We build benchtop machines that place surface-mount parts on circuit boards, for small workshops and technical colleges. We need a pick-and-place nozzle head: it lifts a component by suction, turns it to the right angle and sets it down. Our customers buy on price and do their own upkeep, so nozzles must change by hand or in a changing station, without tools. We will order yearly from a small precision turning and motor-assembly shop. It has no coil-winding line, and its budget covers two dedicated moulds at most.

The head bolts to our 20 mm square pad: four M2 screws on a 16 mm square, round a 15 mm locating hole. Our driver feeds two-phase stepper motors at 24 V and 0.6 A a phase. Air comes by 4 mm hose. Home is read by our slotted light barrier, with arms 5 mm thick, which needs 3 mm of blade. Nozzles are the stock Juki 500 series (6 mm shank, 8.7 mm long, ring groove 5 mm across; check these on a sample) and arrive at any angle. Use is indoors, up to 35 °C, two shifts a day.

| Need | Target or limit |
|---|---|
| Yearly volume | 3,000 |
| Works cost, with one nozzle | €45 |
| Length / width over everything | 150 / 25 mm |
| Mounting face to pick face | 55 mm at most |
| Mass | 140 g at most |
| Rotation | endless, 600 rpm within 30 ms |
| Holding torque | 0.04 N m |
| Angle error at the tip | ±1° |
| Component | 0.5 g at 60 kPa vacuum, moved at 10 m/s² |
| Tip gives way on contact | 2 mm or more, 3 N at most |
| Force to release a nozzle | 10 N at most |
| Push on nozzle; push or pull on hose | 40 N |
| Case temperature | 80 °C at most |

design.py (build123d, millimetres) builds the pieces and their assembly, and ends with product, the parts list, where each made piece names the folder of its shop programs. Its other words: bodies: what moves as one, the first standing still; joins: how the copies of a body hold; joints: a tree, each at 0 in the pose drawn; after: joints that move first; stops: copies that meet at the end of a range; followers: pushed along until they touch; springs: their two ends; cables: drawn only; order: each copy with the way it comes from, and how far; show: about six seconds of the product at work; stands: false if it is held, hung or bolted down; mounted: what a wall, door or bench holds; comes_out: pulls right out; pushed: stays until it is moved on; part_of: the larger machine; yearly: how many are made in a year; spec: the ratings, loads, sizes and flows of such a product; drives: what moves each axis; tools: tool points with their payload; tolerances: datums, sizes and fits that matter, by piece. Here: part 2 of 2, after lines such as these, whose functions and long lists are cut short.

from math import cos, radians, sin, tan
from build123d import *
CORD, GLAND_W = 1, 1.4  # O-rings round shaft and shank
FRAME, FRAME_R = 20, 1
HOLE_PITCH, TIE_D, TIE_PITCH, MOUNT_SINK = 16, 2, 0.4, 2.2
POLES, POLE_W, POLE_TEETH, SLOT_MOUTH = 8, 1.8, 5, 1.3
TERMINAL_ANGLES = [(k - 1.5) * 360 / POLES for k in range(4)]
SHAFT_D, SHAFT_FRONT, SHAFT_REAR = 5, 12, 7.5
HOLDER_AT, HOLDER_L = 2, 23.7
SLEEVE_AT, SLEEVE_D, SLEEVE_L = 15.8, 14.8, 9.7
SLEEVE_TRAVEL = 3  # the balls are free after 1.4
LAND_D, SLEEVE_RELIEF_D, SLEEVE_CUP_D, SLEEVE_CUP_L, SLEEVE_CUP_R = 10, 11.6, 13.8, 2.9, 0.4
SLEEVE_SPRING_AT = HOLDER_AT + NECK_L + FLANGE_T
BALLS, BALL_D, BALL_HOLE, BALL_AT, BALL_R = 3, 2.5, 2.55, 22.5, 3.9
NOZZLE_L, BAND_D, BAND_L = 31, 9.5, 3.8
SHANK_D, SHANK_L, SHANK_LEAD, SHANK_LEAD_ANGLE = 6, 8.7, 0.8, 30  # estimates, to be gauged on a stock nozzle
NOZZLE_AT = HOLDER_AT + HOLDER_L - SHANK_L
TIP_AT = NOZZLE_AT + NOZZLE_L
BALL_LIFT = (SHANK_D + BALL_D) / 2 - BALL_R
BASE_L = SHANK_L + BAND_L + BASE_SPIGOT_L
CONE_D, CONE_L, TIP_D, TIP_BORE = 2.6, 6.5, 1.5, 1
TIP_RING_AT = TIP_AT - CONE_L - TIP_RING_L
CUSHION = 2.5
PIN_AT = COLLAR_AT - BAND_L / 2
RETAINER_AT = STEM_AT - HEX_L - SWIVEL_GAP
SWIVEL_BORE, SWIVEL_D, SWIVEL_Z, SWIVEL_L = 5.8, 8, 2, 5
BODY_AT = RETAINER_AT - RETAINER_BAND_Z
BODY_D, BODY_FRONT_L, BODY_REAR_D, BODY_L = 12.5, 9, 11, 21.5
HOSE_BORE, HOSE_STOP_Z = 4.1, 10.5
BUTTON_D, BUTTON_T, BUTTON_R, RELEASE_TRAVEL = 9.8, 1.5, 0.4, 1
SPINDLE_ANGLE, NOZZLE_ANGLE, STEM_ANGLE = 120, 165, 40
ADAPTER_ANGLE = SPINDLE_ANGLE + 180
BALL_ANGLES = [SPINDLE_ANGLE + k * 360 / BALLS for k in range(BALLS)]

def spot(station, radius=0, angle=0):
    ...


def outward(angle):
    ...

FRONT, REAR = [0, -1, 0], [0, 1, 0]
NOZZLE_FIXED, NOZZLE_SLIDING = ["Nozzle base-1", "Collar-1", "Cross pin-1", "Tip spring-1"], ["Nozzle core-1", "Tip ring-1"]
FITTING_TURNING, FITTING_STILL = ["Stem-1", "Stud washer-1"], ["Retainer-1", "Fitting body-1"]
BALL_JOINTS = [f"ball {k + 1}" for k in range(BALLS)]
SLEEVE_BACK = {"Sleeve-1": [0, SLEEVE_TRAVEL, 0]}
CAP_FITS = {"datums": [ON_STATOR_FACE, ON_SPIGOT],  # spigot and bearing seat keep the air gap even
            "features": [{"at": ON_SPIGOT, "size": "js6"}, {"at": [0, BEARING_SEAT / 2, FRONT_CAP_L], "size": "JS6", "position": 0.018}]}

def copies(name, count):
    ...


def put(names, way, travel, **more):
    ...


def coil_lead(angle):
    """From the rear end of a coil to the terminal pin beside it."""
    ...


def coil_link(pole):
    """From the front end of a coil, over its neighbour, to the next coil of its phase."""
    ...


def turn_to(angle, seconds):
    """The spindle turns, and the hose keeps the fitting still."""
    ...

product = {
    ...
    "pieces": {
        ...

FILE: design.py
        "Shaft seal": {"bought": f"ORING {SHAFT_D}x{CORD}", "material": "rubber NBR"},
        "Nozzle seal": {"bought": f"ORING {SHANK_D}x{CORD}", "material": "rubber NBR"},
    },
    "tolerances": {"Front cap": CAP_FITS, "Rear cap": CAP_FITS},
    "bodies": {
        "motor": ["Stator stack-1", "Front cap-1", "Rear cap-1"],
        "spindle": ["Shaft-1", *copies("Rotor core", 2), "Magnet-1", *copies("Motor bearing inner", 2),
                    "Holder body-1", *copies("Set screw", 2), "Shaft seal-1", "Nozzle seal-1", "Sleeve spring-1", "Retaining ring-1",
                    "Adapter-1", "Homing flag-1", *FITTING_TURNING],
        "sleeve": ["Sleeve-1"],
        **{name: [copy] for name, copy in zip(BALL_JOINTS, copies("Lock ball", BALLS))},
        "nozzle": NOZZLE_FIXED,
        "tip": NOZZLE_SLIDING,
        "fitting": FITTING_STILL,
        "release ring": ["Release ring-1"],
    },
    # Tie screws, set screws and the stem's stud (1 N m) go in with thread locker, the rotor cores with retaining compound.
    # On the stud it is laid all round, and seals the port.
    "joins": [
        *[[copy, "Shaft-1", "press"] for copy in copies("Rotor core", 2) + copies("Motor bearing inner", 2)],
        *[["Magnet-1", copy, "glue"] for copy in copies("Rotor core", 2)],
        *[["Joining board-1", copy, "solder"] for copy in copies("Terminal pin", len(TERMINAL_ANGLES))],
        ["Socket-1", "Joining board-1", "solder"],
        ["Label-1", "Stator stack-1", "glue"],
        ["Retaining ring-1", "Holder body-1", "snap"],
        ["Lock ring-1", "Rear cap-1", "snap"],
        ["Adapter-1", "Shaft-1", "glue"],  # a sealant that can be undone; the set screw holds it
    ],
    "joints": [
        {"name": "rotation", "type": "hinge", "on": "motor", "moves": "spindle", "at": spot(0), "axis": FRONT},
        {"name": "sleeve", "type": "slide", "on": "spindle", "moves": "sleeve", "at": spot(BALL_AT), "axis": REAR, "range": [0, SLEEVE_TRAVEL]},
        *[{"name": name, "type": "slide", "on": "spindle", "moves": name, "at": spot(BALL_AT, BALL_R, angle), "axis": outward(angle),
           "range": [0, (SLEEVE_RELIEF_D - BALL_D) / 2 - BALL_R], "after": {"sleeve": SLEEVE_TRAVEL}}
          for name, angle in zip(BALL_JOINTS, BALL_ANGLES)],
        {"name": "nozzle change", "type": "slide", "on": "spindle", "moves": "nozzle", "at": spot(HOLDER_AT + HOLDER_L), "axis": FRONT,
         "range": [0, SHANK_L + BAND_L], "after": {"sleeve": SLEEVE_TRAVEL}, "comes_out": True},
        {"name": "cushion", "type": "slide", "on": "nozzle", "moves": "tip", "at": spot(PIN_AT), "axis": REAR, "range": [0, CUSHION]},
        {"name": "swivel", "type": "hinge", "on": "spindle", "moves": "fitting", "at": spot(RETAINER_AT - SWIVEL_Z - SWIVEL_L / 2), "axis": FRONT},
        {"name": "hose release", "type": "slide", "on": "fitting", "moves": "release ring", "at": spot(BODY_AT - BODY_L), "axis": FRONT,
         "range": [0, RELEASE_TRAVEL]},
    ],
    "stops": [
        {"joint": "sleeve", "at": 0, "between": ["Sleeve-1", "Lock ball-1"]},
        {"joint": "sleeve", "at": SLEEVE_TRAVEL, "between": ["Sleeve-1", "Holder body-1"]},
        {"joint": "nozzle change", "at": 0, "between": ["Nozzle base-1", "Holder body-1"]},
        *[{"joint": "cushion", "at": end, "between": ["Nozzle core-1", "Cross pin-1"]} for end in (0, CUSHION)],
        *[{"joint": "hose release", "at": end, "between": ["Release ring-1", "Fitting body-1"]} for end in (0, RELEASE_TRAVEL)],
    ],
    "followers": [{"joint": name, "between": [copy, "Nozzle base-1", "Sleeve-1"], "pushed": True}
                  for name, copy in zip(BALL_JOINTS, copies("Lock ball", BALLS))],
    "springs": [
        {"copy": "Sleeve spring-1", "from": ["spindle", spot(SLEEVE_SPRING_AT)], "to": ["sleeve", spot(SLEEVE_AT + SLEEVE_CUP_L)]},
        {"copy": "Tip spring-1", "from": ["nozzle", spot(NOZZLE_AT + BASE_L)], "to": ["tip", spot(TIP_RING_AT)]},
    ],
    # 0.04 N m is the holding torque; the fitting's drag and speeding up ask 0.01, and torque falls with speed
    "drives": [{"joint": "rotation", "by": ["Stator stack-1", "Rotor core-1"], "rated": 0.04, "peak": 0.04, "speed": 3600}],
    "tools": [{"on": "Nozzle core-1", "at": spot(TIP_AT), "payload_kg": 0.0005}],
    # Supply: the host's bipolar chopper driver, 12 to 24 V, 0.6 A a phase, plugs into Socket-1 (1 A a contact).
    # Phase A: socket 1, board, Terminal pin-1, coils 7, 5, 3, 1, Terminal pin-3, board, socket 2 (10 ohm).
    # Phase B: socket 3, board, Terminal pin-2, coils 8, 6, 4, 2, Terminal pin-4, board, socket 4 (10 ohm).
    # Heat, 7.2 W with both phases full on, leaves through the bare mounting face into the host's bracket.
    # The light barrier that reads the flag, the vacuum valve and the stop button, which cuts the driver, are the host's.
    "cables": [*[coil_lead(angle) for angle in TERMINAL_ANGLES], *[coil_link(pole) for pole in range(POLES - 2)]],
    "order": [
        {"put": ["Stator stack-1", "Front former-1", "Rear former-1", *copies("Coil", POLES), *copies("Terminal pin", len(TERMINAL_ANGLES))]},
        {"group": "board", "steps": [{"put": ["Joining board-1"]}, put("Socket-1", REAR, 10)]},
        put("@board", REAR, 10),
        {"group": "rear end", "steps": [
            {"put": ["Rear cap-1"]},
            put(["Motor bearing inner-2", "Motor bearing outer-2"], FRONT, 15),
            put("Lock ring-1", FRONT, 10)]},
        put("@rear end", REAR, 15),
        {"group": "rotor", "steps": [
            {"put": ["Shaft-1"]},
            put("Rotor core-2", FRONT, 45),  # both cores are pressed on in a toothed jig, which staggers them by 3.6 +-0.4 degrees
            put("Magnet-1", FRONT, 35),  # magnetised in the finished motor
            put("Rotor core-1", FRONT, 35),  # both cores are then ground on the shaft to k5, true to its journals within 0.005
            put(["Motor bearing inner-1", "Motor bearing outer-1"], FRONT, 25)]},
        put("@rotor", FRONT, 55),  # a tube through the rear cap's hole backs the inner ring
        put("Wave washer-1", FRONT, 20),
        put("Front cap-1", FRONT, 25),
        put(copies("Tie screw", 4), REAR, 40),
        {"group": "holder", "steps": [
            {"put": ["Holder body-1"]},
            put("Shaft seal-1", REAR, 15),  # both seals are folded to pass their bores
            put("Nozzle seal-1", FRONT, 15),
            put("Sleeve spring-1", FRONT, 25),
            *[put(copy, outward(angle), 10) for copy, angle in zip(copies("Lock ball", BALLS), BALL_ANGLES)],
            put("Sleeve-1", FRONT, 20),
            put("Retaining ring-1", FRONT, 10, aside=SLEEVE_BACK)]},
        put("@holder", FRONT, 20),
        put("Set screw-1", outward(SPINDLE_ANGLE), 15),
        {"group": "air inlet", "steps": [
            {"put": ["Adapter-1"]},  # held in a collet while the stem is tightened
            put("Homing flag-1", REAR, 10),
            put([*FITTING_TURNING, *FITTING_STILL, "Release ring-1"], REAR, 10)]},
        put("@air inlet", REAR, 15),
        put("Set screw-2", outward(ADAPTER_ANGLE), 15),
        put(NOZZLE_FIXED + NOZZLE_SLIDING, FRONT, 15, aside={**SLEEVE_BACK, **{
            copy: [BALL_LIFT * v for v in outward(angle)] for copy, angle in zip(copies("Lock ball", BALLS), BALL_ANGLES)}}),
        put("Label-1", [0, 0, 1], 10),
    ],
    "show": [
        turn_to(360, 1.2),  # find zero
        {"move": {"cushion": CUSHION}, "seconds": 0.4},  # pick
        {"move": {"cushion": 0}, "seconds": 0.4},
        turn_to(270, 0.6),  # turn the part
        {"move": {"cushion": CUSHION}, "seconds": 0.4},  # place
        {"move": {"cushion": 0}, "seconds": 0.4},
        turn_to(0, 0.9),
        {"move": {"sleeve": SLEEVE_TRAVEL}, "seconds": 0.4},  # change the nozzle
        {"move": {"nozzle change": SHANK_L + BAND_L}, "seconds": 0.7},
        {"move": {"nozzle change": 0}, "seconds": 0.7},
        {"move": {"sleeve": 0}, "seconds": 0.6},
    ],
    "spec": {
        "grams": 120,  # an estimate: 79 in the motor, 18 in the holder, 13 in the fitting, 10 in adapter and nozzle
        "size": [None, 134, FRAME],
        "volts": 24, "watts": 7.2,
        "mates": [["Front cap-1", f"holes {HOLE_PITCH}"], ["Adapter-1", "M5"]],
        "loads": [{"joint": "cushion", "newtons": 3}, {"joint": "sleeve", "newtons": 10},
                  {"on": "Collar-1", "newtons": 40, "way": REAR},  # a hard push by hand; a nozzle goes home with 2 to 4 N
                  {"on": "Fitting body-1", "newtons": 40, "way": REAR},  # a pull on the hose
                  {"on": "Fitting body-1", "newtons": 40, "way": FRONT}],  # plugging it in
        "flows": [{"of": "air", "bar": -0.95, "in": spot(TIP_AT - 0.5), "out": spot(BODY_AT - HOSE_STOP_Z - 0.5), "bore": TIP_BORE}],
    },
}
